We need a palletizing robot arm for firms that rent out end-of-line packing cells. Their units move from one detergent plant to the next, get knocked by forklifts and are run by whoever is on shift. So each one should arrive with its own stand and carton gripper, ready to bolt down. Plan on 600 a year. It's a mid-priced machine: cost counts, but a stopped line hurts the customer more.

The arm has to carry 180 kg, tool included, at 3.15 m, on a standard 160 mm ISO 9409-1 flange so other tools fit. The job it ships for is 10 kg cartons, 335 x 295 x 227 mm high, picked in rows of three with the 335 mm sides touching: 2,000 cartons an hour, typically 400 mm up, 2 m across and 400 mm down. The pick-up table has slots 20 mm wide and 50 mm deep right across it, under the quarter points of each carton. Pallets can stand anywhere round the robot, with decks 150 mm off the floor, stacks up to 1.8 m and row centres 1.7 to 2.4 m from its centre. A layer's rows lie along or across the pallet and may stand 50 mm apart. Cartons stay upright, and a row mustn't drop if air or power fails.

The feet must fit a 1.1 m square and the whole thing must stay under 2.5 t. It plugs into our present control cabinet (400 V drives, 24 V, RS-422) and 6 bar air. Expect detergent dust and wet mopping, indoors. After a motor swap, the fitter must get the taught positions back without reteaching. We have welding, sheet metal, machining, moulding and electronics assembly, with foundries, forges, coaters and the usual drive, bearing and pneumatics suppliers within reach.

# The design

**What the job asks**

1. **Loads and rate.** 180 kg is 1,766 N. Three cartons weigh 294 N, and 2,000 an hour means 667 cycles of 5.4 s. The arm is sized for the full 180 kg, because renters will fit other tools.

**Reaching the stack from a small foot**

2. **An arm with both main drives at the shoulder.** A gantry needs posts round the pallets, far outside the 1.1 m square. An arm with its drive at the elbow carries roughly 100 kg of motor and reducer there, which adds 100 x 9.81 x 1.28 = 1.26 kN m to the shoulder. So one shoulder drive turns the lower arm. The other turns a 500 mm crank, whose rod moves the upper arm. Reach is 300 + 1,280 sin 80° + 1,350 cos 10° + 260 = 3,150 mm.

3. **A 70° limit between the arms.** The rod's lever shrinks as the arm stretches. At 70° it is 500 cos 70° = 171 mm, so 3.7 kN m pulls 22 kN and the drive's peak 75 kN. The rod's eyes then carry about 44 MPa (75 kN on 1,700 mm²). Dampers in the lower arm's back guard the limit.

4. **A 700 mm riser.** The row hangs 207 mm beside the tool axis, so the flange must work out to 2.6 m. There the gripper's underside rises to about 2.07 m. On the floor it would reach 1.37 m, too low for a 1.8 m stack. The riser's feet span 948 mm. At full reach the arm's moment is an estimated 15.2 kN m, and the weight holds down only 21 kN x 0.474 m = 10 kN m, so twelve floor anchors are essential.

**Upright cartons without a tilt motor**

5. **Levelling rods.** A driven tilt axis would put another motor and reducer at the tip. Two rods and a link hold the wrist level instead. Load and wrist make about 600 N m, and the upper rod's shortest lever is 102 mm, at -20°: 5.9 kN. Its 40 x 5 tube buckles at about 98 kN (π²EI/L² over 1,350 mm).

**Carrying the arm's own weight**

6. **A spring balancer.** A counterweight giving the same 6.4 kN m at 0.7 m would weigh 930 kg and break the 2.5 t limit. A gas spring needs its charge checked. Two nested steel springs pull 5.3 kN upright and 22 kN at 85°, on a 289 mm lever. That leaves an estimated 2.95 kN m at most for axis 2.

**Torque at each axis**

7. **Three equal 5.5 kW motors and one of 1.5 kW.** With 85% efficiency:
   - Axis 1: a 2 m swing in 1.5 s, with about 2,500 kg m², asks 3.8 kN m and 2.8 RMS. The reducer allows 7.84 peak and 3.14 rated. Its bearings take 20.6 kN m against the 15.2 above.
   - Axes 2 and 3: 30 N m x 201 x 0.85 = 5.1 kN m continuous, against holding loads of 2.95 and 3.7 and an estimated 4.3 RMS even at 1,000 cycles an hour. The peak is 12.8. Each 45 N m brake holds 9 kN m.
   - Axis 4: about 110 kg at 0.45 m is 22 kg m². Reaching 20 rad/s² takes 450 N m of the 1,030 available. The bearing moment with a swinging gripper is still to be checked.

8. **Stops at the ends of travel.** A fixed waist stop would cost part of the full turn. A pin that swings 25° either way meets one dog and leaves ±180° free. A polyurethane sleeve softens the blow, and a pull-out axle makes the pin replaceable. At 130°/s, though, the 2,500 kg m² above carry 6.4 kJ. The 12 mm sleeve could only take that with over 500 kN, and the drive's peak of 27 kN already puts 160 MPa in the pin. So before release the waist needs a buffer with a longer stroke, or a safe speed limit near ±180° and a stop sized for what is left. Polyurethane blocks, 90 x 60 x 70, end the travel of axes 2 and 3.

**Holding dusty cartons**

9. **Jaws plus a claw.** Suction on dusty card is uncertain. A 63 mm cylinder presses rubber-faced jaws with 1,540 N after friction. At a friction of 0.5, two pads hold 1,540 N, though a hard swing may use about 1,000 N of grip. So six tines also swing under the row, two per carton, through the table's slots. They dip 37 mm. Two cylinders hold them shut with 2 x 415 N x 62 mm = 51 N m, against 39 N m with the row at rest on the tips.

10. **The fixed jaw faces the stack.** Jaw and pad are 24 mm thick, and the legs at the jaw's ends reach 37 mm past the cartons, so rows can stand about 40 mm apart. The claw opens on the free side, before the row is set down. The fixed jaw's steel legs see 900 N x 110 mm / 2,592 mm³ = 38 MPa. In aluminium they would bend three times as far.

11. **Air stays in.** Bistable valves and a pilot-operated check valve on each cylinder keep jaws and claw shut, though not through a long outage.

**Cables that turn with the arm**

12. **Harness.** It rises through a pipe of 88 mm bore in the hollow waist reducer, branches to the shoulder motors and follows the arms to the wrist. Spiral lines feed the gripper. Axis 4 turns ±300°, which covers the waist's 180° plus a quarter turn for the row. That stretches the spirals to 3.5 times their length, of 4 allowed.

13. **Zero marks.** At 0° a 10 mm gauge pin passes through one link of each axis into the next. A battery lets the measurement board keep count without mains.

**How the pieces are made at 600 a year**

- Base, frame, arms, parallel rod, link, wrist housing and motor flanges: ductile iron, sand cast, then milled, bored and drilled. The volume pays for patterns, and cores give hollow arms with room for cables. The shapes need draft, core openings and machining stock.
- Rod eyes: cast steel, because most are welded to tubes.
- Elbow journals, rod pins, rod shafts and wrist shafts: turned 42CrMo4, with bearing seats ground.
- Balancer housing and rod: S355 tube and turned ends, welded.
- Gripper: sawn aluminium bar and laser-cut aluminium plate, with steel where legs or tines are slim.
- Riser: steel angle, square tube and plate. The base's four seats are milled in one set-up.
- Bought: motors, reducers, bearings, cylinders, valves, dampers, connectors and cable.

**Assembly and service**

1. Anchor the riser and bolt on the base.
2. Lower the frame with its reducer and stop pin, then fit the pipe and waist motor.
3. Join the two arms at their hub bearing, hoist them between the cheeks, and push a reducer in from each side. Add flanges and motors.
4. Set the upper arm in the fork. Journals and a through rod draw its taper bearings onto a spacer that sets the preload.
5. Fit parallel rod, wrist, upper levelling rod, link, lower levelling rod and balancer, in that order.
6. Draw in the harness, fit the boards under the base's lid, then hang the gripper.

For service, each motor unplugs and comes off with four screws. Before a shoulder motor comes off, its reducer's oil must be drained and the arms propped, because the motor takes its brake with it. Propping alone is too easily botched under a heavy arm, so at 0° a 23.5 mm locking pin, apart from the gauge pin, also goes through each cheek into its arm, in 24 mm holes. The upper arm's drive holds up to 3.7 kN m, which puts 3.7 / 0.214 = 17.3 kN on its pin and bends it with at most 17.3 kN x 22 mm / 1,274 mm³ = 299 MPa, so both are turned from hardened and tempered 42CrMo4. The gauge pins must be out by then, as they fit more tightly and would take the load. An arm that has stopped elsewhere must first be brought to 0° on a hoist, with its brake button held. The locking pins come in the box with the gauge pins and carry red tags, because a motor started against one would bend it. The model has the holes, but neither kind of pin yet. Two M12 screws through the balancer's top wall hold its piston, so its eyes come off unloaded.

**Check against the brief**

- 180 kg at 3.15 m: reach met, at 3,150 mm with nothing spare. The load is within the estimated ratings and must be tested. The controller must limit acceleration there for the waist bearing.
- 2,000 cartons an hour: torque suffices by estimate; the cycle time is to be tested.
- 1.8 m stacks: met, with 2.07 m under the gripper at the farthest row.
- Decks at 150 mm: within the ranges of axes 2 and 3 (46° and 90° at the nearest row, 64° and 49° at the farthest); room round the gripper is to be tested.
- Upright cartons: the rods keep the wrist level in every pose; play in their joints is to be tested.
- All-round pallets, either row direction: met, ±180° and ±300°.
- Rows within 50 mm: met, about 40 mm.
- Table slots: met, 37 mm dip and 8 mm tines.
- No dropped row: not met in a long outage, otherwise to be tested. The tines reach only 90 mm under a 335 mm deep row, so the jaws must keep it from tipping. Trapped air seeps away in time, and the row's weight lies 168 mm in, beyond the tips, so before release the jaws' cylinder needs a spring-applied rod lock and the claw a spring latch, as a locked jaw alone loses its grip when the card settles. Both are to be tested with the air let out of all three cylinders. Only 10 mm is free between the cylinder's nose and the open jaw's driver, so the rod lock's place, its hold against 1,800 N and its release have to be worked out, and so has a latch that bears the claw's 39 N m, plus what a stop on the way down adds, and opens with its air. The model still lacks the rod lock and the spring latch.
- Feet in 1.1 m: met, 948 mm.
- Moves and forklift knocks: not shown. The frame's lifting lugs under the whole unit's weight, and a blow on the riser's legs and anchors, must be worked out, and a bumper added if the riser can't take it.
- Under 2.5 t: 2,155 kg by estimate, to be weighed.
- Flange and air: met, with the 160 mm ISO pattern and 6 bar.
- Cabinet: 400 V, 24 V and RS-422 match. Its plugs, and whether its drives give each main motor 60 A at peak (75 N m at 1.25 N m/A), are still to be checked.
- Dust and mopping: to be tested. Arm joints are sealed; the gripper's ball bushes are the most exposed, and need wipers and rustproof shafts, which aren't drawn yet.
- Positions after a motor swap: holes for gauge pins are drawn; accuracy to be tested.
- Mid price: not costed.

One more weak spot: the grip puts 1,800 x 257 / (2 x 123) = 1,880 N on each ball bush, above its 1,570 N running rating but below 2,740 N at rest, so the jaw must have stopped first. The brake-button guard is 76 mm wide, which leaves 2 mm to the screw head on either side; at 80 mm it would touch both.

design.py (build123d, millimetres) builds the pieces and their assembly, and ends with product, the parts list, where each made piece names the folder of its shop programs. Its other words: bodies: what moves as one, the first standing still; joins: how the copies of a body hold; joints: a tree, each at 0 in the pose drawn; loops: pins that close a linkage; couples: gears, screws, belts and cables; followers: pushed along until they touch; springs: their two ends; cables: drawn only; order: each copy with the way it comes from, and how far; show: about six seconds of the product at work; stands: false if it is held, hung or bolted down; mounted: what a wall, door or bench holds; pushed: stays until it is moved on; yearly: how many are made in a year; spec: the ratings, loads, sizes and flows of such a product; drives: what moves each axis; tools: tool points with their payload. Part 1 of 5:

FILE: design.py
"""Four-axis palletizing robot, 180 kg at 3.15 m, on its riser and with a carton clamp.

Each link is drawn with x forward, y to the robot's left and z up, about its own pivot.
"""
import math
from bisect import bisect
from collections import defaultdict, namedtuple
from functools import cache, partial
from itertools import accumulate

from build123d import *


# Axes
SHOULDER_X, SHOULDER_Z = 300, 815
LOWER_L, UPPER_L, CRANK_L = 1280, 1350, 500
TOOL_X, TOOL_Z = 260, -247
A1, A2, A3, A4 = -50, 15, 8, -40
RANGE_1, RANGE_2, RANGE_3, RANGE_4 = (-180, 180), (-42, 85), (-20, 120), (-300, 300)

# Levelling linkage and its pins
REAR_PIN, REAR_ROD_Y = (-470, 135), -356
TOP_PIN, TOP_ROD_Y = (335, 230), -150
EYE_D, EYE_W, EYE_NECK, EYE_SPIGOT = 90, 36, 85, 21
ROD_D, ROD_WALL = 40, 5
PIN_D, PIN_ROOT, PIN_COLLAR = 40, 42, 10
PIN_OFFSET = EYE_W / 2 + PIN_COLLAR  # from a rod's plane to the face of its boss
FORK_IN, FORK_OUT, ROD_HALF = 30, 70, 26  # forks and eyes of the parallel rod

# Bearings: bore, outside, width
EYE_BEARING = (30, 62, 20)  # 22206
ROD_BEARING = (50, 90, 23)  # 22210
ELBOW_BEARING = (60, 110, 23.75)  # 30212
WRIST_BEARING = (40, 80, 19.75)  # 30208
HUB_BEARING = (220, 270, 24)  # 61844
SWIVEL_BEARING = (30, 47, 11)  # 51106

# Shop sizes
STOCK, DRAFT, LEAD_IN, PLAY = 4, 1.5, 0.8, 0.06
EDGE_BREAK, RIM_BREAK = 0.3, 0.5  # on the cut edges of plates, and round the faced bosses of castings
TUBE_PLAY = 0.4  # where a piece is welded or pinned to drawn tube, EN 10305-1
PRESS, ROOT_PRESS, WIDE_PRESS = 0.04, 0.07, 0.08  # interference on seats to 90 across and thin rings, on the ground roots of pins (u6), and on larger seats and caps
RING_LEAD = 30  # degrees from the axis
PORT_PITCH = 1.5  # oil plugs
PITCH = {3: 0.5, 4: 0.7, 5: 0.8, 6: 1, 8: 1.25, 10: 1.5, 12: 1.75, 14: 2, 16: 2, 20: 2.5, 24: 3}
CLEAR = {3: 3.4, 4: 4.5, 5: 5.5, 6: 6.6, 8: 9, 10: 11, 12: 13.5, 14: 15.5, 16: 17.5, 20: 22, 24: 26}

# Cycloidal reducers, from the output face; a ring of screws is (circle, count, thread)
Reducer = namedtuple("Reducer", "body flange flange_from flange_to length pilot bore crank_circle sun output_screws case_screws")
WAIST_RV = Reducer(387, 444, 15, 70, 141, 150, 130, 230, 130, (220, 12, 16), (418, 16, 12))
ARM_RV = Reducer(325, 380, 84, 129, 141, 120, 44, 130, 26, (170, 20, 16), (354, 16, 12))
TOOL_RV = Reducer(158, 190, 7, 31, 65, 40, 22, 68, 14, (72, 6, 14), (175, 8, 8))
PILOT_L = 5
WAIST_STAGE, CENTRE_TEETH, PINION_TEETH, WAIST_MODULE = 35.6, 129, 24, 2.75  # 191.35 to 1 in all
ARM_RATIO, TOOL_RATIO = 201, 81

# Servo motors, from the flange face. Inside: the diameters of stator, rotor and brake room,
# and the levels of front bearing, stator, rear bearing, brake and resolver
Motor = namedtuple("Motor", "side length cover spigot shaft screw_pitch screw bolt bolt_seat stator rotor brake_room levels")
BIG_MOTOR = Motor(165, 205, 42, 95, 30, 134, 10, (8, 45), 54, 155, 100, 140, ((2, 20), (32, 164), (176, 192), (192, 223), (223, 241)))
TOOL_MOTOR = Motor(110, 125, 28, 73, 17, 81, 8, (5, 30), 41, 94, 55, 94, ((1, 12), (20, 82), (90, 100), (100, 119), (119, 134)))
# Keyed sockets on a motor's connection box: place across it, thread and pitch
MOTOR_SOCKETS, BOX_OUT, SOCKET_L, PLUG_L = {"Power": (0, 23, 1), "Resolver": (25, 12, 1), "Brake": (-23, 8, 1)}, 10, 10, 34
MOTOR_FLANGE, MOTOR_SPIGOT_L = 15, 12

# Riser
RISER_H, RISER_W, RISER_PLATE = 700, 840, 70
RISER_ANGLE, RISER_WALL, RISER_LEG, RISER_FOOT = 120, 16, 100, 20

# Base
FOOT_HALF, FOOT_H, NECK_TOP = 425, 80, 245
FOOT_CIRCLE, FOOT_PAIR, FOOT_SEAT = 800, 15, 74
BOX_FRONT, BOX_BACK, BOX_TIP, BOX_HALF, BOX_H = -345, -630, -725, 300, 195
PIPE_D, PIPE_SEAT, NECK_GROOVE = 100, 30, 2.4

# Frame
DRUM_R, DRUM_BOTTOM, DECK = 272, 255, 455
CHEEK_IN, CHEEK_OUT, CHEEK_R = 195, 300, 240
HUB_Y = 165  # output faces of the two arm reducers
BALANCER_Y, BALANCER_PIN = 275, 292

# Waist stop: a hanging pin in a polyurethane sleeve swings to the flank of its slot, and lies flat on the base's dog 1 degree past the range.
# The drive's peak puts 160 MPa in it
STOP_Y, STOP_Z, STOP_D, STOP_L, STOP_AXLE, STOP_SWING = -292, 325, 50, 205, 20, 25
SLEEVE_D, SLEEVE_L, DOG_TOP, DOG_HALF = 74, 100, 205, 10
AXLE_L, KEEPER_AT = 120, (0, STOP_Z + 17)  # its axle is a dowel with a pulling thread, kept in by a screw and washer

# Stops of axes 2 and 3: damper blocks on the arms press flat on solid lugs of the cheeks, from 1 degree past each range.
# Squeezed by 30, a block takes about 2.4 kJ at 160 kN.
DAMPER, DAMPER_R, DAMPER_Y, DAMPER_PLATE, OVERRUN = (90, 60, 70), 237, 158, 6, 1  # length, width, height
STOP_FACES = {1: (-42, 180), -1: (-42, 278)}  # on each cheek, from x toward z: the face met forward, and the one met backward
DAMPER_FACES = {s: [(STOP_FACES[s][0] + high + OVERRUN, 1), (STOP_FACES[s][1] + low - OVERRUN, -1)] for s, (low, high) in ((1, RANGE_2), (-1, RANGE_3))}
# Axis 3 stays within 70 degrees of axis 2; past that, the eyes of the parallel rod meet two dampers in the lower arm's back
FOLD_DAMPER, FOLD_SEAT, FOLD_Z = (110, 80, 45), -61, (470, LOWER_L - 470)
DAMPER_HOLES = [(-25, 0), (25, 0)]

# Zero: at 0 degrees a gauge pin passes through a reamed hole in one link of an axis into a blind one in the other:
# on axis 1 upward through a lug on the base's neck, on axes 2 and 3 through the cheeks, on axis 4 through the wrist's tongue
ZERO_D, WAIST_ZERO_R, WAIST_ZERO_ANGLE, ARM_ZERO_R, ARM_ZERO_ANGLES, DISC_ZERO = 10, 246, 135, 208, {1: 76, -1: 111}, 22
# Also at 0 degrees, a loose locking pin of 23.5 through each cheek holds its arm while the motor is off; it sees up to 17.3 kN
LOCK_D, LOCK_DEPTH, ARM_LOCK_R, ARM_LOCK_ANGLES = 24, 30, 214, {1: 105, -1: 123}

# Frame and lower arm are turned over onto faces and dowel holes that are cut with their first seats
DATUM_D, DATUM_DEPTH, DATUM_PAD = 12, 14, 32

# Arms and wrist
RING_OUT, RING_IN, RING_SEAT, HUB_WEB = -122, -78, -88, 26
EAR_IN, EAR_OUT, EAR_R, ELBOW_HALF, JOURNAL_D = 100, 145, 90, 97, 90
LINK_IN, LINK_OUT = -172, -300
TIP_HALF, WRIST_IN, WRIST_SEAT, WRIST_OUT = 72, 77, 88, 130
WRIST_SIDE = -TOP_ROD_Y - PIN_OFFSET
DISC_D, DISC_H, WRIST_DECK = 200, 36, -118
HORN_IN = -84


def polar(radius, angle):
    return radius * math.cos(math.radians(angle)), radius * math.sin(math.radians(angle))


def ring_of(circle, count, centre=(0, 0)):
    """Points evenly round a circle, half a step off the x axis."""
    return [(centre[0] + a, centre[1] + b) for a, b in (polar(circle / 2, 360 * (k + 0.5) / count) for k in range(count))]


def grid(dx, dy, centre=(0, 0)):
    return [(centre[0] + i * dx / 2, centre[1] + j * dy / 2) for i in (-1, 1) for j in (-1, 1)]


def oblong(x0, x1, y0, y1, radius):
    return [(x0, y0, radius), (x1, y0, radius), (x1, y1, radius), (x0, y1, radius)]


def shifted(points, by):
    return [(x + by[0], y + by[1]) for x, y in points]


WAIST_MOTOR_AT = polar(WAIST_MODULE * (CENTRE_TEETH + PINION_TEETH) / 2, 126)
SHOULDER_AT = (SHOULDER_X, SHOULDER_Z)
HORN_AT = (SHOULDER_X + REAR_PIN[0], SHOULDER_Z + REAR_PIN[1])
LUG_AT = (SHOULDER_X, SHOULDER_Z + BALANCER_PIN)
WAIST_ZERO = polar(WAIST_ZERO_R, WAIST_ZERO_ANGLE)
ARM_ZERO = {s: polar(ARM_ZERO_R, angle) for s, angle in ARM_ZERO_ANGLES.items()}
ARM_LOCK = {s: polar(ARM_LOCK_R, angle) for s, angle in ARM_LOCK_ANGLES.items()}
ORIGIN = [(0, 0)]
SIDE = {1: "+Y", -1: "-Y"}
TURN = {"+Z": (0, 0, 0), "-Z": (180, 0, 0), "+Y": (-90, 0, 0), "-Y": (90, 0, 0), "+X": (0, 90, 0), "-X": (0, -90, 0)}
UP = (Align.CENTER, Align.CENTER, Align.MIN)


# ---------------------------------------------------------------- features

def on(side, level, points=ORIGIN):
    """Places on the face that looks toward side, with z out of it. Points give the other two coordinates."""
    k = "XYZ".index(side[1])
    return [Location((*p[:k], level, *p[k:]), TURN[side]) for p in points]


def outline(points, plane=Plane.XY):
    """A sketch through corners (x, y) or (x, y, radius)."""
    corners = [p[:2] for p in points]
    clockwise = sum(a[0] * b[1] - a[1] * b[0] for a, b in zip(corners, corners[1:] + corners[:1])) < 0
    with BuildSketch(plane) as sketch:
        Polygon(*(corners[::-1] if clockwise else corners), align=None)
        for x, y, radius in (p for p in points if len(p) == 3):
            fillet(sketch.vertices().sort_by_distance((x, y, 0))[0], radius)
    return sketch.sketch


def slab(points, y0, y1, edge=0):
    """A side view (x, z) extruded from y0 to y1, with both rims rounded."""
    with BuildPart() as part:
        extrude(outline(points, Plane.XZ.offset(-y1)), y1 - y0)
        if edge:
            rims = part.edges().group_by(Axis.Y)
            fillet(rims[0] + rims[-1], edge)
    return part.part


def drafted(points, y0, y1, edge=0):
    """A slab with draft both ways from the parting at y = 0."""
    with BuildPart() as part:
        add(mirror(extrude(outline(points, Plane.XZ), y1, taper=DRAFT, mode=Mode.PRIVATE), Plane.XZ, mode=Mode.PRIVATE))
        extrude(outline(points, Plane.XZ), -y0, taper=DRAFT)
        if edge:
            rims = part.edges().group_by(Axis.Y)
            fillet(rims[0] + rims[-1], edge)
    return part.part


def block(x0, x1, y0, y1, z0, z1, edge=0):
    with BuildPart() as part:
        with Locations(((x0 + x1) / 2, (y0 + y1) / 2, (z0 + z1) / 2)):
            Box(abs(x1 - x0), abs(y1 - y0), abs(z1 - z0))
        if edge:
            fillet(part.edges(), edge)
    return part.part


def turned(profile):
    """A half section (radius, z) revolved about z."""
    with BuildPart() as part:
        revolve(outline(profile, Plane.XZ), Axis.Z)
    return part.part


def tube(bore, outside, z0, z1):
    return turned([(bore / 2, z0), (outside / 2, z0), (outside / 2, z1), (bore / 2, z1)])


def boss(at, radius, y0, y1, parting=None, edge=3):
    """A cast boss along y, with draft away from the parting."""
    widest = min(max((y0 + y1) / 2 if parting is None else parting, y0), y1)
    rim = [(radius - 0.035 * abs(y - widest), y, edge) for y in (y0, y1)]
    crown = [(radius, widest)] if y0 < widest < y1 else []
    return on("+Y", 0, [at])[0] * turned([(0, y0), rim[0], *crown, rim[1], (0, y1)])


def round_core(at, radius, half):
    """The core of a bore along y, with a tapered print at each end."""
    return on("+Y", 0, [at])[0] * turned([(0, -half - 30), (radius - 2, -half - 30), (radius, -half), (radius, half), (radius - 2, half + 30), (0, half + 30)])


def cored(body, rooms):
    with BuildPart() as casting:
        add(body)
        add(rooms, mode=Mode.SUBTRACT)
    return casting.part


# Machined features. level is the face's coordinate; rough is the hole that is there before.
# face: cleared to depth above the level; back: the same, reached through the bore from the far side; seat: an H7 bore with a lead-in;
# line: a seat that is bored in one pass with the one opposite; lead: an O-ring's lead-in, reached through the bore;
# spigot: milled round outside; bore: a clearance bore; spot: a counterbore; sink: countersunk for thread d;
# drill, ream and thread go through; blind, dowel and tap are their blind kinds; port: a fine thread for an oil plug.
# lean turns the feature about y, from x toward z.
Cut = namedtuple("Cut", "kind side level points d depth rough lean", defaults=[0, 0])


def places_of(cut):
    return [Rot(0, -cut.lean, 0) * place for place in on(cut.side, cut.level, cut.points)]


def pin_seat(s, face, back, at):
    """The bore for a rod pin in a boss that faces s along y, and the hole for the screw that draws the pin in from the back."""
    return [Cut("seat", SIDE[s], face, [at], PIN_D, PIN_ROOT + 2), Cut("sink", SIDE[-s], back, [at], 12, abs(face - back) - PIN_ROOT - 2)]


def clamp_holes(side, points):
    """Holes right through a casting, by which it is screwed to the mill's table"""
    return Cut("clamp", side, 0, points, 8, 1200)


def cut_profile(cut):
    r, deep = cut.d / 2, cut.depth
    if cut.kind in ("face", "back"):
        return [(0, 0), (r, 0), (r, deep), (0, deep)]
    if cut.kind == "clamp":
        return [(0, -deep), (r, -deep), (r, deep), (0, deep)]
    if cut.kind == "lead":
        return [(0, 0), (r + deep * math.tan(math.radians(RING_LEAD)), 0), (r, -deep), (0, -deep)]
    if cut.kind in ("seat", "line"):
        return [(0, 0), (r + LEAD_IN, 0), (r, -LEAD_IN), (r, -deep), (0, -deep)]
    if cut.kind == "spigot":
        return [(r - LEAD_IN, 0), (cut.rough / 2, 0), (cut.rough / 2, -deep), (r, -deep), (r, -LEAD_IN)]
    if cut.kind == "sink":
        head, hole = 1.12 * cut.d + 0.05, CLEAR[cut.d] / 2
        return [(0, 0), (head, 0), (hole, hole - head), (hole, -deep), (0, -deep)]
    if cut.kind in ("blind", "dowel"):
        return [(0, 0), (r, 0), (r, -deep - 0.5), (0, -deep - 0.5 - 0.6 * r)]
    if cut.kind == "tap":
        core, floor = r - PITCH[cut.d] / 2, deep + 2 * PITCH[cut.d]
        return [(0, 0), (r, 0), (r, -deep), (core, -deep), (core, -floor), (0, -floor)]
    return [(0, 0), (r, 0), (r, -deep), (0, -deep)]


def machine(cuts):
    """Takes the features out of the part that is being built."""
    tools = [turned(cut_profile(cut)) for cut in cuts]
    add([place * tool for cut, tool in zip(cuts, tools) for place in places_of(cut)], mode=Mode.SUBTRACT)


def section(x, y0, y1, z0, z1, n):
    """A full oval across x, widest at z = 0 and drafted from there; n = 2 is an ellipse, 6 nearly square."""
    y, half, edges = (y0 + y1) / 2, (y1 - y0) / 2, []
    for high in (z1, z0):
        lean = 0.03 * abs(high)
        turns = [k * math.pi / 400 for k in range(401)]
        rise = [math.sin(t) ** (2 / n) if 0 < k < 400 else 0 for k, t in enumerate(turns)]
        fine = [Vector(x, y + (half - lean * r) * math.copysign(abs(math.cos(t)) ** (2 / n), math.cos(t)), high * r) for t, r in zip(turns, rise)]
        run = [0, *accumulate((b - a).length for a, b in zip(fine, fine[1:]))]
        spots = [(bisect(run, s := run[-1] * k / 12) - 1, s) for k in range(1, 12)]
        points = [fine[0], *(fine[i] + (fine[i + 1] - fine[i]) * ((s - run[i]) / (run[i + 1] - run[i])) for i, s in spots), fine[-1]]
        ways = [Vector(0, -lean, way * high).normalized() * (run[-1] / 12) for way in (1, -1)]
        edges.append(Edge.make_spline(points, ways, parameters=list(range(13)), scale=False))
    return Wire(edges)


def flowing(rows, plane, count=20):
    """A loft through rows (x, y0, y1, z0, z1, n), taken at even steps on curves that never overshoot them."""
    rates = [[(v - u) / (b[0] - a[0]) for u, v in zip(a, b)] for a, b in zip(rows, rows[1:])]
    slopes = [rates[0], *([2 * p * q / (p + q) if p * q > 0 else 0 for p, q in zip(a, b)] for a, b in zip(rates, rates[1:])), rates[-1]]
    wires = []
    for i in range(count):
        x = rows[0][0] + i * (rows[-1][0] - rows[0][0]) / (count - 1)
        k = min(bisect([r[0] for r in rows], x), len(rows) - 1) - 1
        h = rows[k + 1][0] - rows[k][0]
        t = (x - rows[k][0]) / h
        row = [(1 + 2 * t) * (1 - t) ** 2 * a + t * (1 - t) ** 2 * h * p + t * t * (3 - 2 * t) * b + t * t * (t - 1) * h * q
               for a, b, p, q in zip(rows[k], rows[k + 1], slopes[k], slopes[k + 1])]
        wires.append(plane * section(*row))
    return Solid.make_loft(wires)


UPRIGHT = Plane((0, 0, 0), x_dir=(0, 0, 1), z_dir=(0, 1, 0))  # rows: height, back, front, right, left

DAMPER_IN, DAMPER_OUT = DAMPER_R - DAMPER[0] / 2, DAMPER_R + DAMPER[0] / 2
DAMPER_NEAR, DAMPER_FAR = DAMPER_Y - DAMPER[1] / 2, DAMPER_Y + DAMPER[1] / 2


def damper_lug(angle, way, root, y0, y1):
    """The lug behind a damper whose face lies at that angle. root: the two corners at which it leaves the arm."""
    corners = [(root[0], DAMPER[2]), (DAMPER_OUT + 4, DAMPER[2], 5), (DAMPER_OUT + 4, DAMPER[2] + 45, 25), (*root[1], 6)]
    return Rot(0, -angle, 0) * slab([(x, way * z, *radius) for x, z, *radius in corners], y0, y1, 4)


def damper_taps(s):
    return [Cut("tap", "-Z" if way > 0 else "+Z", way * DAMPER[2], shifted(DAMPER_HOLES, (DAMPER_R, s * DAMPER_Y)), 8, 16, lean=angle) for angle, way in DAMPER_FACES[s]]


# ---------------------------------------------------------------- base

FOOT_BOLTS = [polar(FOOT_CIRCLE / 2, 45 + 90 * k + s * FOOT_PAIR / 2) for k in range(4) for s in (-1, 1)]
FOOT_PADS, PAD_H, RIM_LIFT = ring_of(FOOT_CIRCLE, 4), 3, 9  # the raw rim clears the sole plate by 7
FOOT_SLEEVES = FOOT_PADS[::2]
LID_X = (BOX_FRONT + BOX_BACK) / 2
LID_SCREWS = [(LID_X + i * 122, y) for i in (-1, 1) for y in (-235, 0, 235)]
PANEL_Z, TUNNEL_HALF, TUNNEL_Z = 80, 70, (17, 56)
PANEL_SCREWS = [(y, PANEL_Z + j * 45) for y in (-195, 0, 195) for j in (-1, 1)]
WAIST_DRAIN, EARTH_AT, LIFT_AT = (63, 0), (-405, -150), (BOX_FRONT - 35, 148)  # drain and earth
ZERO_PAD, SPARE_BOSSES, SPARE_PAD, SPARE_TAPS = 110, [(-98, s * 262) for s in SIDE], 92, [(350, 138), (350, 180)]  # seats for a position switch and its cams
BASE_CUTS = [
    Cut("face", "-Z", 0, FOOT_PADS, 170, STOCK + 1),
    Cut("dowel", "-Z", 0, FOOT_SLEEVES, 25, 25),
    Cut("spot", "-Z", NECK_TOP - 41, ring_of(*WAIST_RV.output_screws[:2]), 28, 5),
    Cut("face", "+Z", NECK_TOP, ORIGIN, 324, STOCK + 1, 84),
    Cut("bore", "+Z", NECK_TOP, ORIGIN, WAIST_RV.pilot + 8, NECK_GROOVE, 90),  # O-ring 150 x 3
    Cut("seat", "+Z", NECK_TOP - NECK_GROOVE, ORIGIN, WAIST_RV.pilot, PILOT_L + 1 - NECK_GROOVE, 90),
    Cut("seat", "+Z", NECK_TOP - PILOT_L - 1, ORIGIN, PIPE_D, PIPE_SEAT - PILOT_L - 1, 90),
    Cut("drill", "+Z", NECK_TOP, ring_of(*WAIST_RV.output_screws[:2]), CLEAR[16], 38),
    Cut("port", "+Z", NECK_TOP - PILOT_L - 1, [WAIST_DRAIN], 12, 34),
    Cut("spot", "+Z", FOOT_SEAT + 3, FOOT_BOLTS, 44, 3),
    Cut("drill", "-Z", 0, FOOT_BOLTS, 25, FOOT_SEAT + 1),
    Cut("tap", "+Z", BOX_H - 3, LID_SCREWS, 6, 12),
    Cut("tap", "+Z", FOOT_H, [EARTH_AT], 6, 12),
    Cut("tap", "-X", BOX_BACK, PANEL_SCREWS, 6, 10),
    *[Cut("tap", SIDE[s], s * (BOX_HALF + 8), [LIFT_AT], 20, 32) for s in SIDE],  # for lifting eyes
    Cut("ream", "+Z", NECK_TOP + 2, [WAIST_ZERO], ZERO_D, 27),
    Cut("tap", "+Z", ZERO_PAD, [(255, 12), (305, 12)], 6, 10),
    Cut("tap", "+Z", ZERO_PAD - 10, [(385, -22), (385, 22)], 6, 10),
    Cut("tap", "+Z", ZERO_PAD - 4, SPARE_BOSSES, 8, 12),
    Cut("tap", "+Z", SPARE_PAD, SPARE_TAPS, 12, 18),
    Cut("thread", "+X", FOOT_HALF + 2, [(0, FOOT_H / 2)], 8, 22),
]


@cache
def base_body():
    with BuildPart() as base:
        quarter = [(FOOT_HALF + 12, 0, 1000), (396, 272, 110), (272, 396, 110)]
        rim = [(x * c - y * s, x * s + y * c, r) for c, s in ((1, 0), (0, 1), (-1, 0), (0, -1)) for x, y, r in quarter]
        extrude(outline(rim, Plane.XY.offset(RIM_LIFT)), FOOT_H - RIM_LIFT)
        fillet(base.edges().group_by(Axis.Z)[-1], 12)
        neck = [(0, 70), (385, 70), (385, FOOT_H - 2), (222, 112, 12), (214, 138, 10), (178, 156, 30), (178, 200, 14), (205, 214, 8), (205, NECK_TOP - 2),
                (158, NECK_TOP - 2), (156, NECK_TOP + STOCK), (0, NECK_TOP + STOCK)]
        revolve(outline(neck, Plane.XZ), Axis.Z)
        # connector housing: a box between two wedge walls, with a guard bar over the plugs
        add(block(BOX_BACK, BOX_FRONT, 20 - BOX_HALF, BOX_HALF - 20, PAD_H, BOX_H - 3))
        wall = [(BOX_FRONT + 8, PAD_H), (BOX_FRONT + 8, BOX_H, 42), (BOX_TIP - 4, BOX_H, 10), (BOX_BACK - 32, PAD_H)]
        for s in SIDE:
            add(slab(wall, *sorted((s * (BOX_HALF - 30), s * BOX_HALF)), 3))
            add(boss(LIFT_AT, 28, *sorted((s * (BOX_HALF - 10), s * (BOX_HALF + 8))), 0))
        add(slab([(BOX_TIP + 4, BOX_H - 4, 4), (BOX_BACK - 16, BOX_H - 4, 4), (BOX_BACK - 16, BOX_H - 22, 4), (BOX_TIP + 10, BOX_H - 22, 4)], 15 - BOX_HALF, BOX_HALF - 15))
        add(block(-FOOT_HALF - 3, 0, -BOX_HALF - 10, BOX_HALF + 10, -10, RIM_LIFT, 4), mode=Mode.SUBTRACT)
        tip = WAIST_ZERO_R + 13
        add(Rot(0, 0, WAIST_ZERO_ANGLE) * slab([(170, 196), (tip, 226, 5), (tip, NECK_TOP + 2, 5), (228, NECK_TOP + 2, 5), (200, NECK_TOP - 4), (170, NECK_TOP - 4)], -18, 18, 3))  # lug for the gauge pin
        foot = DOG_HALF + (DOG_TOP - FOOT_H) * math.tan(math.radians(STOP_SWING))
        add(slab([(-foot, FOOT_H), (foot, FOOT_H), (DOG_HALF, DOG_TOP, 6), (-DOG_HALF, DOG_TOP, 6)], 160, 50 - STOP_Y, 4))  # dog for the waist stop
        add([slab([(BOX_FRONT - 6, 70), (BOX_FRONT + 75, 70), (BOX_FRONT - 6, 160)], s * 195 - 8, s * 195 + 8, 4) for s in SIDE])  # gussets
        add([block(250, 412, -45, 45, 60, 100, 6), block(205, 335, -30, 55, 60, ZERO_PAD, 6), block(320, 398, 112, 204, 60, SPARE_PAD, 4)])  # calibration and switch pads
        with Locations(SPARE_BOSSES):
            add(turned([(0, FOOT_H), (16, FOOT_H), (14, ZERO_PAD - 4, 2), (0, ZERO_PAD - 4)]))
        extrude(outline([(0.955 * x, 0.955 * y, 0.9 * r) for x, y, r in rim]), 58, mode=Mode.SUBTRACT)
        with BuildSketch(Plane.XY.offset(-STOCK)):
            with PolarLocations(FOOT_CIRCLE / 2, 4, 45):
                RectangleRounded(52, 156, 22)
        extrude(amount=FOOT_H - 10)
        with BuildSketch(Plane.XY.offset(FOOT_SEAT + 2)):  # a sunk field round each pair of bolts
            for a, b in zip(FOOT_BOLTS[::2], FOOT_BOLTS[1::2]):
                SlotCenterPoint((Vector(a) + Vector(b)) / 2, a, 64)
        extrude(amount=15, taper=-45, mode=Mode.SUBTRACT)
        hollow = [(0, 58), (365, 58), (200, 94), (158, 128), (146, 160), (138, 197), (130, 205), (45, 205), (45, NECK_TOP + STOCK), (0, NECK_TOP + STOCK)]
        revolve(outline(hollow, Plane.XZ), Axis.Z, mode=Mode.SUBTRACT)
        add(slab([(10 - foot, 50), (foot - 10, 50), (DOG_HALF, 154, 8), (-DOG_HALF, 154, 8)], 186, 28 - STOP_Y, 5), mode=Mode.SUBTRACT)  # pocket under the dog
    return base.part


def base_rooms():
    """The inside of the connector housing, with its lid opening, its window and the cable tunnel"""
    with BuildPart() as room:
        add(block(BOX_BACK + 16, -FOOT_HALF - 4, 18 - BOX_HALF, BOX_HALF - 18, 15, BOX_H - 25, 8))
        add(block(BOX_BACK + 30, BOX_FRONT - 12, 20 - BOX_HALF, BOX_HALF - 20, FOOT_H, BOX_H - 27, 8))
        add(block(LID_X - 106, LID_X + 106, -240, 240, 100, BOX_H + 100, 15))
        add(block(BOX_BACK - 14, BOX_BACK + 40, -180, 180, PANEL_Z - 35, PANEL_Z + 35, 10))
        add(block(-FOOT_HALF - 25, -380, -TUNNEL_HALF, TUNNEL_HALF, *TUNNEL_Z, 12))
        add([boss(LIFT_AT, 26, *sorted((s * (BOX_HALF - 42), s * (BOX_HALF - 10)))) for s in SIDE], mode=Mode.SUBTRACT)  # keeps the eye holes blind
    return [room.part]


def make_base():
    with BuildPart() as base:
        add(cored(base_body(), base_rooms()))
        machine(BASE_CUTS)
    return base.part


# ---------------------------------------------------------------- frame

WAIST_SEAT = NECK_TOP + WAIST_RV.flange_to
CHEEK_SEAT = HUB_Y + ARM_RV.flange_from
HORN_BACK, LUG_BACK, STOP_LUG = -262, CHEEK_IN - 4, STOP_Y - 62
CHEEK_CLAMPS = clamp_holes("+Y", [(SHOULDER_X + x, SHOULDER_Z + z) for x, z in (polar(CHEEK_R - 26, a) for a in (-30, -10, 45, 90, 135, 165, 225, 255))])
HOLDER_PITCH, TROUGH_X, TROUGH_Z, WAIST_FILLER = 40, 355, (402, 425), (-150, -90)  # cable holder and oil filler
TROUGH_SCREWS = [(TROUGH_X + s * HOLDER_PITCH / 2, 0) for s in SIDE]
FRAME_CLAMPS = clamp_holes("+Z", [*grid(22, 732, (-111, 0)), *grid(70, 180, (TROUGH_X, 0)), *TROUGH_SCREWS])
CABLE_PORT, FRAME_GATE = (315, 503), (-249, 0)
DATUM_PADS = shifted([polar(CHEEK_R - 25, a) for a in (30, 150, 270)], SHOULDER_AT)
FRAME_DATUM = Cut("seat", "+Y", CHEEK_OUT + PAD_H, DATUM_PADS[:2], DATUM_D, DATUM_DEPTH)
FRAME_CUTS = [
    Cut("face", "-Z", DRUM_BOTTOM - PAD_H, [FRAME_GATE], 54, STOCK + 1),
    Cut("bore", "-Z", WAIST_SEAT - STOCK, ORIGIN, WAIST_RV.flange + 2, STOCK, WAIST_RV.body - 2 * STOCK),
    Cut("seat", "-Z", WAIST_SEAT, ORIGIN, WAIST_RV.body, 32, WAIST_RV.body - 2 * STOCK),
    Cut("tap", "-Z", WAIST_SEAT, ring_of(*WAIST_RV.case_screws[:2]), 12, 29),
    Cut("face", "+Z", DECK + 3, [WAIST_MOTOR_AT], 244, STOCK + 1, 80),
    Cut("seat", "+Z", DECK + 3, [WAIST_MOTOR_AT], BIG_MOTOR.spigot, 20, 86),
    Cut("tap", "+Z", DECK + 3, grid(BIG_MOTOR.screw_pitch, BIG_MOTOR.screw_pitch, WAIST_MOTOR_AT), 10, 18),
    Cut("seat", "+Z", DECK, ORIGIN, PIPE_D + 20, 12, PIPE_D + 8),
    Cut("port", "+Z", DECK, [WAIST_FILLER], 12, 25),
    Cut("face", "+Y", FRAME_DATUM.level, DATUM_PADS, DATUM_PAD + 4, STOCK + 1),
    FRAME_DATUM,
    Cut("face", "-Y", REAR_ROD_Y + PIN_OFFSET, [HORN_AT], 100, STOCK + 1),
    *pin_seat(-1, REAR_ROD_Y + PIN_OFFSET, HORN_BACK, HORN_AT),
    Cut("dowel", "-Y", STOP_LUG, [(0, STOP_Z)], STOP_AXLE, AXLE_L - 0.9),  # the axle's tip stops in the cone
    Cut("tap", "-Y", STOP_LUG, [KEEPER_AT], 8, 16),
    Cut("dowel", "-Z", DRUM_BOTTOM, [WAIST_ZERO], ZERO_D, 20),
    Cut("face", "+Y", BALANCER_Y - PIN_OFFSET, [LUG_AT], 100, STOCK + 1),
    *pin_seat(1, BALANCER_Y - PIN_OFFSET, LUG_BACK, LUG_AT),
    *[cut for s in SIDE for cut in (
        Cut("bore", SIDE[s], s * (CHEEK_SEAT + STOCK), [SHOULDER_AT], ARM_RV.flange + 4, STOCK, ARM_RV.body - 2 * STOCK),
        Cut("seat", SIDE[s], s * CHEEK_SEAT, [SHOULDER_AT], ARM_RV.body, CHEEK_SEAT - CHEEK_IN + 1, ARM_RV.body - 2 * STOCK),
        Cut("tap", SIDE[s], s * CHEEK_SEAT, ring_of(*ARM_RV.case_screws[:2], SHOULDER_AT), 12, 25),
        Cut("ream", SIDE[s], s * CHEEK_OUT, shifted([ARM_ZERO[s]], SHOULDER_AT), ZERO_D, CHEEK_OUT - CHEEK_IN),
        Cut("ream", SIDE[s], s * CHEEK_OUT, shifted([ARM_LOCK[s]], SHOULDER_AT), LOCK_D, CHEEK_OUT - CHEEK_IN))],
    FRAME_CLAMPS, CHEEK_CLAMPS,
]


def cheek_outline(horn):
    x, z, r = SHOULDER_X, SHOULDER_Z, CHEEK_R
    front = [(40, 335, 30), (300, 352, 200), (452, 385, 30), (x + r, z - 60, 400), (x + r, z + r, r - 1)]
    if horn:
        return front + [(150, z + r, 500), (HORN_AT[0] - 48, HORN_AT[1] + 42, 46), (HORN_AT[0] - 42, HORN_AT[1] - 42, 40), (20, 850, 120), (85, 640, 300), (85, 470, 90)]
    return front + [(x - r, z + r, r - 1), (x - r, z - 60, 400), (85, 470, 90)]


def stop_lug(s, first, last, root):
    """A solid sector between two angles, from the dampers' inner side to y = root in the cheek."""
    middle = (first + last) / 2
    corners = [(*polar(DAMPER_IN, first), 5), (*polar(DAMPER_OUT + 4, first), 5), (*polar(DAMPER_OUT + 20, middle), 60), (*polar(DAMPER_OUT + 4, last), 5), (*polar(DAMPER_IN, last), 5),
               (*polar(DAMPER_IN + 5, middle), 150)]
    return Pos(SHOULDER_X, 0, SHOULDER_Z) * slab(corners, *sorted((s * DAMPER_NEAR, s * root)), 4)


def frame_pockets():
    """The stop pin's slot, and the pockets under the trough, in the horn and in the rear lug"""
    low, lean = DRUM_BOTTOM, math.radians(STOP_SWING)
    half = lambda z: STOP_D / 2 / math.cos(lean) + abs(STOP_Z - z) * math.tan(lean)
    slot = slab([(way * half(z), z) for way in (1, -1) for z in (low - 10, STOP_Z, STOP_Z + 36)[::way]], STOP_Y - STOP_D / 2 - 2, STOP_Y + STOP_D / 2 + 2)
    trough = block(150, 425, -180, 180, 366, TROUGH_Z[0], 10) - tube(0, 500, 300, 450) + block(288, 420, -184, 184, 330, 390, 10)
    horn = slab([(-192, 930, 18), (-192, 974, 18), (205, 1037, 6), (70, 952, 200), (70, 770, 6), (28, 872, 60)], 32 - CHEEK_OUT, 20 - CHEEK_IN, 6)
    horn -= boss(HORN_AT, 36, -CHEEK_OUT, HORN_BACK, -CHEEK_OUT)
    lug = on("+Y", DAMPER_NEAR - 1, shifted([polar(DAMPER_R, STOP_FACES[1][1] + 16)], SHOULDER_AT))[0] * turned([(0, 0), (24, 0), (21, 66), (12, 75), (0, 75)])
    return [slot, trough, horn, lug]


def frame_rooms():
    """The gear room, and the hollow foot of each cheek with its cable port"""
    low, inner, outer = DRUM_BOTTOM, WAIST_RV.body / 2 - STOCK, WAIST_RV.flange / 2 + 4
    gears = turned([(0, low - 40), (outer, low - 40), (outer, WAIST_SEAT - STOCK), (inner, WAIST_SEAT - STOCK), (inner, WAIST_SEAT + 26), (200, WAIST_SEAT + 38),
                    (232, 358), (232, 376), (208, 392), (205, DECK - 25), (PIPE_D / 2 + 4, DECK - 25), (PIPE_D / 2 + 4, DECK + 30), (0, DECK + 30)])
    gears += Pos(*WAIST_MOTOR_AT) * tube(0, 86, 370, DECK + 30)
    foot, (x, z) = [(108, 670, 12), (108, 400, 20), (170, 400), (195, 374, 20), (428, 400, 20), (498, 675, 12), (300, 520, 230)], CABLE_PORT
    feet = [slab(foot, *sorted((s * (CHEEK_IN + 12), s * (CHEEK_OUT - 22))), 10) + block(x - 50, x + 50, s * 130, s * 480, z - 30, z + 30, 24) for s in SIDE]
    return [gears, *feet]


@cache
def frame_body():
    with BuildPart() as frame:
        low = DRUM_BOTTOM
        drum = [(0, low), (DRUM_R, low), (DRUM_R, 345, 6), (DRUM_R + 8, 352, 6), (DRUM_R + 8, 385, 14), (245, 398, 14), (232, DECK, 22), (0, DECK)]
        revolve(outline(drum, Plane.XZ), Axis.Z)
        with Locations(ring_of(2 * DRUM_R + 16, WAIST_RV.case_screws[1])):  # flutes
            add(turned([(0, low), (14, low), (13, 330), (5, 338), (0, 338)]), mode=Mode.SUBTRACT)
        # the yoke: two round cheeks and the trough between them
        add(slab(cheek_outline(True), -CHEEK_OUT, -CHEEK_IN, 24))
        add(slab(cheek_outline(False), CHEEK_IN, CHEEK_OUT, 24))
        for s in SIDE:  # a bevel on the front corner, which runs out upward
            loft([outline([(x - leg - 10, s * (CHEEK_OUT + 10)), (x + 10, s * (CHEEK_OUT + 10)), (x + 10, s * (CHEEK_OUT - leg - 10))], Plane.XY.offset(z))
                  for x, z, leg in ((442, 345, 36), (540, 755, 10))], mode=Mode.SUBTRACT)
        trough = slab([(100, 341), (300, 356, 200), (449, 389, 26), (479, 515), (100, 515)], -CHEEK_IN - 30, CHEEK_IN + 30)
        gap = outline([(-CHEEK_IN - 6, 530), (-160, 490, 20), (-155, TROUGH_Z[1], 45), (155, TROUGH_Z[1], 45), (160, 490, 20), (CHEEK_IN + 6, 530)], Plane.YZ)
        add(trough - extrude(gap, 600, mode=Mode.PRIVATE))
        add([boss(HORN_AT, 36, REAR_ROD_Y + PIN_OFFSET - STOCK, 30 - CHEEK_OUT, 0), boss(LUG_AT, 28, LUG_BACK, CHEEK_IN + 20, CHEEK_IN + 20)])
        add([*[stop_lug(s, STOP_FACES[s][0], STOP_FACES[-1][1] - 360, CHEEK_IN + 20) for s in SIDE], stop_lug(1, STOP_FACES[1][1], STOP_FACES[1][1] + 30, CHEEK_IN + 50)])
        add([on(SIDE[s], s * CHEEK_OUT, shifted([polar(CHEEK_R - 12, -48)], SHOULDER_AT))[0] * turned([(0, -10), (14, -10), (11, 5), (0, 5)]) for s in SIDE])  # small boss beside each motor flange
        with Locations(on("+Y", FRAME_DATUM.level + STOCK, DATUM_PADS)):
            add(turned([(0, -18), (DATUM_PAD / 2 + 1, -18), (DATUM_PAD / 2, 0), (0, 0)]))
        x, z = LUG_AT
        add(slab([(x - 115, z - 105), (x + 115, z - 105), (x + 28, z + 44, 42), (x - 28, z + 44, 42)], CHEEK_IN + 3, BALANCER_Y - PIN_OFFSET - 5, 8))
        add(boss(LUG_AT, 34, CHEEK_IN + 20, BALANCER_Y - PIN_OFFSET + STOCK, 0))
        add(block(-95, 95, STOP_LUG, -235, low, 382, 12))  # lug for the stop pin
        add([block(-135, -60, s * 225, s * 382, 345, 395, 6) for s in SIDE])  # lifting lugs
        with Locations(WAIST_MOTOR_AT):
            add(turned([(0, 350), (112, 350, 25), (118, DECK + 3 + STOCK, 3), (0, DECK + 3 + STOCK)]))
        with Locations(FRAME_GATE):
            add(tube(0, 44, low - PAD_H - STOCK, low))
        add(frame_pockets(), mode=Mode.SUBTRACT)
        inner, outer = ARM_RV.body / 2 - STOCK, ARM_RV.flange / 2 + 7
        bore = turned([(0, CHEEK_IN - 1), (inner, CHEEK_IN - 1), (inner, CHEEK_SEAT + STOCK), (outer, CHEEK_SEAT + STOCK), (outer, CHEEK_OUT + 1), (0, CHEEK_OUT + 1)])
        for s in SIDE:
            add(on(SIDE[s], 0, [SHOULDER_AT])[0] * bore, mode=Mode.SUBTRACT)
            add(Pos(SHOULDER_X, s * 246, SHOULDER_Z) * Rot(0, -13, 0) * block(CHEEK_R - 26, CHEEK_R + 30, -29, 29, -34, 34, 13), mode=Mode.SUBTRACT)  # calibration pocket
            add(Pos(SHOULDER_X, s * 246, SHOULDER_Z) * Rot(0, -13, 0) * block(CHEEK_R - 30, CHEEK_R - 20, -9, 9, -18, 18))  # and the level sensor's seat in it
    return frame.part


def make_frame():
    with BuildPart() as frame:
        add(cored(frame_body(), frame_rooms()))
        machine(FRAME_CUTS)
    return frame.part


FLANGE_H, FLANGE_RIM, FLANGE_PARTING = 40, 24, 9
OIL_FILLER, OIL_DRAIN = (-30, -138), (-30, 138)
MOTOR_FLANGE_CUTS = [
    Cut("face", "-Z", 0, ORIGIN, 400, STOCK + 1, 290),
    Cut("seat", "-Z", 0, ORIGIN, ARM_RV.body, 13, 86),
    Cut("face", "+Z", FLANGE_H, ORIGIN, 340, STOCK + 1, 84),
    Cut("seat", "+Z", FLANGE_H, ORIGIN, BIG_MOTOR.spigot, FLANGE_H - 12, 86),
    Cut("spot", "+Z", FLANGE_H, ring_of(*ARM_RV.case_screws[:2]), 26, FLANGE_H - FLANGE_RIM),
    Cut("drill", "+Z", FLANGE_RIM, ring_of(*ARM_RV.case_screws[:2]), CLEAR[12], FLANGE_RIM),
    Cut("tap", "+Z", FLANGE_H, grid(BIG_MOTOR.screw_pitch, BIG_MOTOR.screw_pitch), 10, 18),
    Cut("port", "+Z", FLANGE_H, [OIL_FILLER], 12, FLANGE_H - 13),
    Cut("port", "+Z", FLANGE_H, [OIL_DRAIN], 20, FLANGE_H - 13),
]


@cache
def motor_flange_casting():
    r = ARM_RV.flange / 2 + 4
    return turned([(43, FLANGE_PARTING), (150, FLANGE_PARTING, 4), (157, -STOCK), (r - 0.5, -STOCK), (r, FLANGE_PARTING), (r - 2, 26, 6), (165, 28, 6), (155, FLANGE_H + STOCK, 3), (44.5, FLANGE_H + STOCK)])


def make_motor_flange():
    with BuildPart() as flange:
        add(motor_flange_casting())
        machine(MOTOR_FLANGE_CUTS)
    return flange.part


# ---------------------------------------------------------------- lower arm

LOWER_ROWS = [(0, -125, 138, -114, 145, 5), (220, -100, 150, -114, 145, 5), (550, -82, 162, -120, 145, 5), (860, -68, 155, -132, 142, 5),
              (1060, -82, 124, -140, 140, 5.5), (LOWER_L, -78, 78, -139, 139, 6)]
LOWER_ROOM = [(-10, -110, 122, -74, 91, 5), (220, -87, 137, -100, 112, 5), (310, -82, 141, -102, 131, 5), (550, -69, 149, -107, 132, 5), (840, -56, 138, -118, 129, 5),
              (1000, -62, 80, -118, 120, 5), (1150, -64, 18, -72, 72, 4)]
ELBOW_AT = (0, LOWER_L)
ARCH_LEFT, ARCH_TOP, FORK_FLOOR, SCOOP_FOOT = 95, 85, 1130, 810
STRAP_AT, STRAP_IN, STRAP_OUT = (20, 330), 118, 146  # cable holder
STRAP_SCREWS = [(STRAP_AT[0] + s * HOLDER_PITCH / 2, STRAP_AT[1]) for s in SIDE]
LOWER_ARM_CLAMPS = clamp_holes("+Y", [*STRAP_SCREWS, (-35, 1160), (35, 1160)])
FOLD_TAPS = Cut("tap", "-X", FOLD_SEAT, [(0, z + along) for z in FOLD_Z for along, y in DAMPER_HOLES], 8, 16)
HUB_GATE, GATE_STUB = (0, -105), DAMPER_FAR - HUB_Y + STOCK + 1  # where the sprue of either arm is cut off
LOWER_ARM_DATUMS = [Cut("seat", "+Y", level, [at], DATUM_D, DATUM_DEPTH) for level, at in ((HUB_Y, (0, 132)), (EAR_OUT, (0, LOWER_L - 68)))]
LOWER_ARM_CUTS = [
    LOWER_ARM_CLAMPS,
    Cut("face", "+Y", HUB_Y, [HUB_GATE], 66, GATE_STUB),
    Cut("face", "+Y", HUB_Y, ORIGIN, 320, STOCK + 1, 108),
    Cut("seat", "+Y", HUB_Y, ORIGIN, ARM_RV.pilot, HUB_WEB + STOCK + 1, ARM_RV.pilot - 2 * STOCK),
    Cut("back", "-Y", HUB_Y - HUB_WEB, ORIGIN, 200, 8, ARM_RV.pilot),
    Cut("drill", "+Y", HUB_Y, ring_of(*ARM_RV.output_screws[:2]), CLEAR[16], HUB_WEB + STOCK),
    Cut("face", "+Y", EAR_OUT, [ELBOW_AT], 190, STOCK + 1, 78),
    *LOWER_ARM_DATUMS,
    Cut("seat", "+Y", EAR_OUT, [ELBOW_AT], JOURNAL_D, EAR_OUT - EAR_IN + 1, JOURNAL_D - 2 * STOCK),
    Cut("face", "-Y", RING_OUT, ORIGIN, 320, STOCK + 1, 250),
    Cut("seat", "-Y", RING_OUT, ORIGIN, HUB_BEARING[1] - PRESS, RING_SEAT - RING_OUT, 254),
    Cut("face", "-Y", -EAR_OUT, [ELBOW_AT], 190, STOCK + 1, 78),
    Cut("seat", "-Y", -EAR_OUT, [ELBOW_AT], JOURNAL_D, EAR_OUT - EAR_IN + 1, JOURNAL_D - 2 * STOCK),
    Cut("dowel", "+Y", DAMPER_FAR, [ARM_ZERO[1]], ZERO_D, 20),
    Cut("dowel", "+Y", DAMPER_FAR, [ARM_LOCK[1]], LOCK_D, LOCK_DEPTH),
    *damper_taps(1), FOLD_TAPS,
]


def holder_pad(at, inside, outside):
    with BuildPart() as pad:
        with BuildSketch(Plane((at[0], inside, at[1]), x_dir=(1, 0, 0), z_dir=(0, outside - inside, 0))):
            SlotCenterToCenter(HOLDER_PITCH, 30)
        extrude(amount=abs(outside - inside), taper=DRAFT)
    return pad.part


def lower_arm_seam():
    """The low ridge that the mould's parting leaves down the front."""
    rows = [(90, 143), (220, 150), (385, 158), (550, 162), (700, 160), (840, 156)]
    return Solid.make_loft([Wire.make_polygon([(x + 1.5, 0, z), (x - 6, 8, z), (x - 6, -8, z)]) for z, x in rows])


def lower_arm_bosses():
    """Hub, ears and the pads for dampers and cable holder; they stand out on both sides of the wall."""
    length, width, height = FOLD_DAMPER
    pads = [block(FOLD_SEAT - 4 - 12 * (z < 600), FOLD_SEAT + 24, -width / 2 - 14, width / 2 + 14, z - length / 2 - 14, z + length / 2 + 14, 3) for z in FOLD_Z]
    return [*pads, holder_pad(STRAP_AT, STRAP_IN, STRAP_OUT), boss((0, 0), 154, RING_OUT - STOCK, RING_IN, 0), boss((0, 0), 154, ARCH_LEFT, HUB_Y + STOCK, 0),
            *[damper_lug(angle, way, (156, (156, 195)), DAMPER_NEAR - 16, DAMPER_FAR) for angle, way in DAMPER_FACES[1]],
            *[boss(ELBOW_AT, EAR_R, *sorted((s * EAR_IN, s * (EAR_OUT + STOCK))), 0) for s in SIDE]]


@cache
def lower_arm_body():
    with BuildPart() as arm:
        add(flowing(LOWER_ROWS, UPRIGHT))
        for shape in (lower_arm_seam(), *lower_arm_bosses()):
            add(shape)
        length, width, height = FOLD_DAMPER
        add([block(FOLD_SEAT - height, FOLD_SEAT, -width / 2 - 4, width / 2 + 4, z - length / 2 - 4, z + length / 2 + 4, 3) for z in FOLD_Z], mode=Mode.SUBTRACT)
        for angle, way in DAMPER_FACES[1]:
            add(Rot(0, -angle, 0) * block(DAMPER_IN - 3, DAMPER_OUT + 20, DAMPER_NEAR - 2, DAMPER_FAR, -20 * way, way * DAMPER[2]), mode=Mode.SUBTRACT)
    return arm.part


@cache
def lower_arm_rooms():
    with BuildPart() as room:
        add(flowing(LOWER_ROOM, UPRIGHT))
        arch = [(RING_IN - 3, -20), (ARCH_LEFT + 3, -20), (ARCH_LEFT + 3, ARCH_TOP, 55), (RING_IN - 3, ARCH_TOP, 70)]
        extrude(outline(arch, Plane.YZ), 200, both=True)
        fork = [(-150, FORK_FLOOR - 115, 14), (-25, FORK_FLOOR, 30), (44, FORK_FLOOR, 10), (172, SCOOP_FOOT + 30, 14), (205, SCOOP_FOOT + 30, 14), (205, 1400, 14), (-150, 1400, 14)]
        add(drafted(fork, -EAR_IN - 2, EAR_IN + 2, 8))  # with the scoop that the upper arm folds into
        for shape in lower_arm_bosses():
            add(shape, mode=Mode.SUBTRACT)
        pilot, web = ARM_RV.pilot / 2 - STOCK, HUB_Y - HUB_WEB - STOCK
        with Locations(on("+Y", 0)):
            add(tube(0, 254, RING_OUT - 20, -40))
            add(turned([(0, ARCH_LEFT - 8), (108, ARCH_LEFT - 8), (103, web, 3), (pilot, web), (pilot, HUB_Y + 30), (0, HUB_Y + 30)]))
        add(round_core(ELBOW_AT, JOURNAL_D / 2 - STOCK, EAR_OUT))
    return [room.part]


def make_lower_arm():
    with BuildPart() as arm:
        add(cored(lower_arm_body(), lower_arm_rooms()))
        machine(LOWER_ARM_CUTS)
    return arm.part


# ---------------------------------------------------------------- parallel arm and parallel rod

TAIL_AT = (-CRANK_L, 0)
FORK_CUTS = [cut for s in (-1, 1) for cut in (
    Cut("face", SIDE[s], s * FORK_OUT, [TAIL_AT], 110, STOCK + 1),
    Cut("line", SIDE[s], s * FORK_OUT, [TAIL_AT], ROD_BEARING[0], FORK_OUT - FORK_IN + STOCK),
    Cut("back", SIDE[-s], s * FORK_IN, [TAIL_AT], 78, 8, ROD_BEARING[0]))]
CRANK_DISC, CRANK_GATE, HUB_FLOAT = -127, (105, 0), 1
# The rod pulls 150 aside of the hub, with 22 kN at full reach and 75 kN at the drive's peak. A box carries that from the fork
# into a thick yoke, which reaches from one damper to the other and runs on round the hub as a rim
YOKE_R, YOKE_BORE, CRANK_BLEND = 186, 167, 10
PARALLEL_ARM_CLAMPS = clamp_holes("+Y", [(-68, 250), (-142, -180), (-230, 30), (-450, -60)])

PARALLEL_ARM_CUTS = [
    PARALLEL_ARM_CLAMPS,
    Cut("face", "-Y", -HUB_Y, [CRANK_GATE], 50, GATE_STUB),
    Cut("face", "-Y", -HUB_Y, ORIGIN, 320, STOCK + 1, 108),
    Cut("seat", "-Y", -HUB_Y, ORIGIN, ARM_RV.pilot, HUB_WEB + STOCK + 1, ARM_RV.pilot - 2 * STOCK),
    Cut("drill", "-Y", -HUB_Y, ring_of(*ARM_RV.output_screws[:2]), CLEAR[16], HUB_WEB + STOCK),
    Cut("face", "+Y", RING_SEAT, ORIGIN, 244, STOCK + 1, 188),
    Cut("bore", "+Y", RING_SEAT, ORIGIN, 200, RING_SEAT + HUB_Y - HUB_WEB, ARM_RV.pilot - 2 * STOCK),
    Cut("spigot", "+Y", RING_SEAT, ORIGIN, HUB_BEARING[0] + 10, RING_SEAT - RING_OUT + 2, 244),
    Cut("spigot", "+Y", RING_SEAT, ORIGIN, HUB_BEARING[0] - PLAY, HUB_BEARING[2] + HUB_FLOAT, 244),  # the inner ring floats: the reducers place the two arms
    Cut("dowel", "-Y", -DAMPER_FAR, [ARM_ZERO[-1]], ZERO_D, 20),
    Cut("dowel", "-Y", -DAMPER_FAR, [ARM_LOCK[-1]], LOCK_D, LOCK_DEPTH),
    *damper_taps(-1),
    *FORK_CUTS,
]


def fork_bosses():
    return [shape for s in SIDE for shape in (boss(TAIL_AT, 46, *sorted((s * 40, s * (FORK_OUT + STOCK))), 0), boss(TAIL_AT, 36, *sorted((s * (FORK_IN - 3), s * 45)), s * 45, 2))]


def tapered(*sections):
    """A loft along y through side views (y, corners)."""
    return loft([outline(corners, Plane.XZ.offset(-y)) for y, corners in sections], ruled=True, mode=Mode.PRIVATE)


def roots(part, *levels):
    """The edges round whatever rises from the flat faces at those y."""
    return [edge for face in part.faces().filter_by(Plane.XZ) if round(face.center().Y, 3) in levels for wire in face.inner_wires() for edge in wire.edges()]


def crank_fork():
    ear = lambda x, low, high: [(-CRANK_L - 82, -26, 54), (-394, -154, 90), (x, low, 45), (x, high, 45), (-345, -8, 150), (-CRANK_L - 28, 78, 54)]
    with BuildPart() as fork:
        add(tapered((3 - FORK_OUT, ear(-192, -202, -48)), (FORK_OUT - 3, ear(-262, -160, -30))))
        rims = fork.edges().group_by(Axis.Y)
        fillet(rims[0] + rims[-1], 8)
        add(slab([(-620, 150, 12), (-620, -230, 12), (-440, -230, 12), (-422, -36, 25), (-250, 12, 12), (-250, 150, 12)], -FORK_IN - 4, FORK_IN + 4, CRANK_BLEND), mode=Mode.SUBTRACT)
    return fork.part


def crank_yoke():
    turn = lambda angle, x, z, *radius: (*shifted([polar(x, angle)], polar(z, angle + 90))[0], *radius)
    lug = [(100, DAMPER[2]), (DAMPER_OUT + 4, DAMPER[2], 6), (DAMPER_OUT + 4, DAMPER[2] + 36, 22)]
    upper, lower = ([turn(angle, x, way * z, *radius) for x, z, *radius in lug] for angle, way in DAMPER_FACES[-1])
    with BuildPart() as yoke:
        with BuildSketch(Plane.XZ.offset(-CRANK_DISC)) as sketch:
            add(outline([*upper, (-235, 105, 300), (-386, 14, 60), (-386, -158, 70), (-182, -208, 20), *lower[::-1]]))
            Circle(YOKE_R)
            fillet(sketch.vertices().sort_by_distance((0, 0, 0))[:2], 14)
        extrude(amount=DAMPER_FAR + CRANK_DISC)
        rims = yoke.edges().group_by(Axis.Y)
        fillet(rims[0] + rims[-1], 4)
    return yoke.part


@cache
def parallel_arm_body():
    neck = lambda x0, x1, grow: [(x0, -132 - grow, 40), (x1, -174 - grow, 40), (x1, -66 + grow, 40), (x0, -26 + grow, 40)]
    with BuildPart() as arm:
        add([crank_yoke(), tapered((CRANK_DISC - 12, neck(-350, -172, 12)), (18 - FORK_OUT, neck(-402, -226, -3))), crank_fork()])
        fillet(roots(arm, CRANK_DISC, 3 - FORK_OUT), CRANK_BLEND)
        for shape in fork_bosses():
            add(shape)
        with Locations(on("-Y", 0)):  # room for the reducer's case
            add(turned([(0, DAMPER_FAR + 1), (YOKE_BORE + 1, DAMPER_FAR + 1), (YOKE_BORE, HUB_Y - 2, CRANK_BLEND), (0, HUB_Y - 2)]), mode=Mode.SUBTRACT)
        add(boss((0, 0), 150, -HUB_Y - STOCK, 10 - HUB_Y, 0))
        add(boss((0, 0), 120, CRANK_DISC - 10, RING_SEAT + STOCK, -HUB_Y))
        pilot, web = ARM_RV.pilot / 2 - STOCK, HUB_WEB + STOCK - HUB_Y
        with Locations(on("+Y", 0)):
            add(turned([(0, -HUB_Y - 10), (pilot, -HUB_Y - 10), (pilot, web), (95, web, 3), (97, RING_SEAT + 10), (0, RING_SEAT + 10)]), mode=Mode.SUBTRACT)
    return arm.part


def parallel_arm_rooms():
    """The inside of the box, open at both ends for the core's prints."""
    hollow = lambda x0, x1, low, high: [(x0, low + 22, 20), (x1, low, 20), (x1, high - 22, 20), (x0, high, 20)]
    return [tapered((-DAMPER_FAR - 40, hollow(-301, -208, -148, -52)), (CRANK_DISC, hollow(-328, -210, -150, -48)), (-FORK_OUT, hollow(-362, -242, -142, -54)),
                    (FORK_OUT + 40, hollow(-387, -322, -120, -54)))]


def make_parallel_arm():
    with BuildPart() as arm:
        add(cored(parallel_arm_body(), parallel_arm_rooms()))
        machine(PARALLEL_ARM_CUTS)
    return arm.part


ROD_ROWS = [(30, -44, 44, -22, 22, 4), (150, -30, 30, -24, 24, 4), (LOWER_L / 2, -35, 35, -26, 26, 4), (LOWER_L - 150, -30, 30, -24, 24, 4), (LOWER_L - 30, -44, 44, -22, 22, 4)]
ROD_ENDS = [(0, 0), ELBOW_AT]
PARALLEL_ROD_CLAMPS = clamp_holes("+Y", [(0, 85), (0, LOWER_L - 85)])
PARALLEL_ROD_CUTS = [
    PARALLEL_ROD_CLAMPS,
    Cut("face", "-Y", -ROD_HALF, ROD_ENDS, 130, STOCK + 1, 72),
    Cut("seat", "-Y", -ROD_HALF, ROD_ENDS, ROD_BEARING[1] - PRESS, ROD_HALF + ROD_BEARING[2] / 2, 74),
    Cut("face", "+Y", ROD_HALF, ROD_ENDS, 130, STOCK + 1, 72),
    Cut("bore", "+Y", ROD_HALF, ROD_ENDS, ROD_BEARING[1] - 6, 16, 74),
    Cut("seat", "+Y", ROD_HALF, ROD_ENDS, ROD_BEARING[1], 11, ROD_BEARING[1] - 6),
]


def drafted_hole(radius, half):
    return turned([(0, -half), (radius + 0.04 * half, -half), (radius, 0), (radius + 0.04 * half, half), (0, half)])


@cache
def parallel_rod_casting():
    with BuildPart() as rod:
        add(flowing(ROD_ROWS, UPRIGHT))
        add([boss(at, 62, -ROD_HALF - STOCK, ROD_HALF + STOCK) for at in ROD_ENDS])
        with Locations(on("+Y", 0, ROD_ENDS)):
            add(drafted_hole(37, ROD_HALF + STOCK), mode=Mode.SUBTRACT)
    return rod.part


def make_parallel_rod():
    with BuildPart() as rod:
        add(parallel_rod_casting())
        machine(PARALLEL_ROD_CUTS)
    return rod.part


# ---------------------------------------------------------------- upper arm

# rows: x, underside, top, the two flanks, fullness
UPPER_ROWS = [(-CRANK_L, -48, 50, -63, 63, 4.5), (-350, -5, 140, -72, 72, 4.5), (-190, 22, 208, -84, 84, 4.5), (0, -30, 250, -91, 91, 4.5), (190, 22, 256, -91, 91, 4.5),
              (380, 34, 238, -89, 89, 4.5), (600, 24, 200, -85, 85, 4.5), (900, -14, 134, -76, 76, 4.5), (1170, -48, 78, -69, 69, 4.5), (UPPER_L, -52, 52, -64, 64, 4.5)]
UPPER_ROOM = [(-330, 14, 134, -60, 60, 4), (-190, 40, 195, -72, 72, 4), (0, 100, 238, -79, 79, 4), (190, 40, 244, -79, 79, 4), (380, 46, 226, -77, 77, 4),
              (600, 36, 188, -73, 73, 4), (900, -2, 122, -64, 64, 4), (1260, -39, 52, -54, 54, 4)]
UPPER_WINDOWS = [((115, 172), 0), ((570, 122), -8)]
WINDOW_L, WINDOW_H = 210, 68  # at the parting
CABLE_IN, CABLE_OUT = 215, 1200
HOLDER_AT, HOLDER_IN, HOLDER_SEAT, HOLDER_OUT = (1085, 2), -46, -68, -74
HOLDER_SCREWS = [(HOLDER_AT[0] + s * HOLDER_PITCH / 2, HOLDER_AT[1]) for s in SIDE]
UPPER_ARM_CLAMPS = clamp_holes("+Y", [(-290, 85), (-190, 120), *HOLDER_SCREWS])
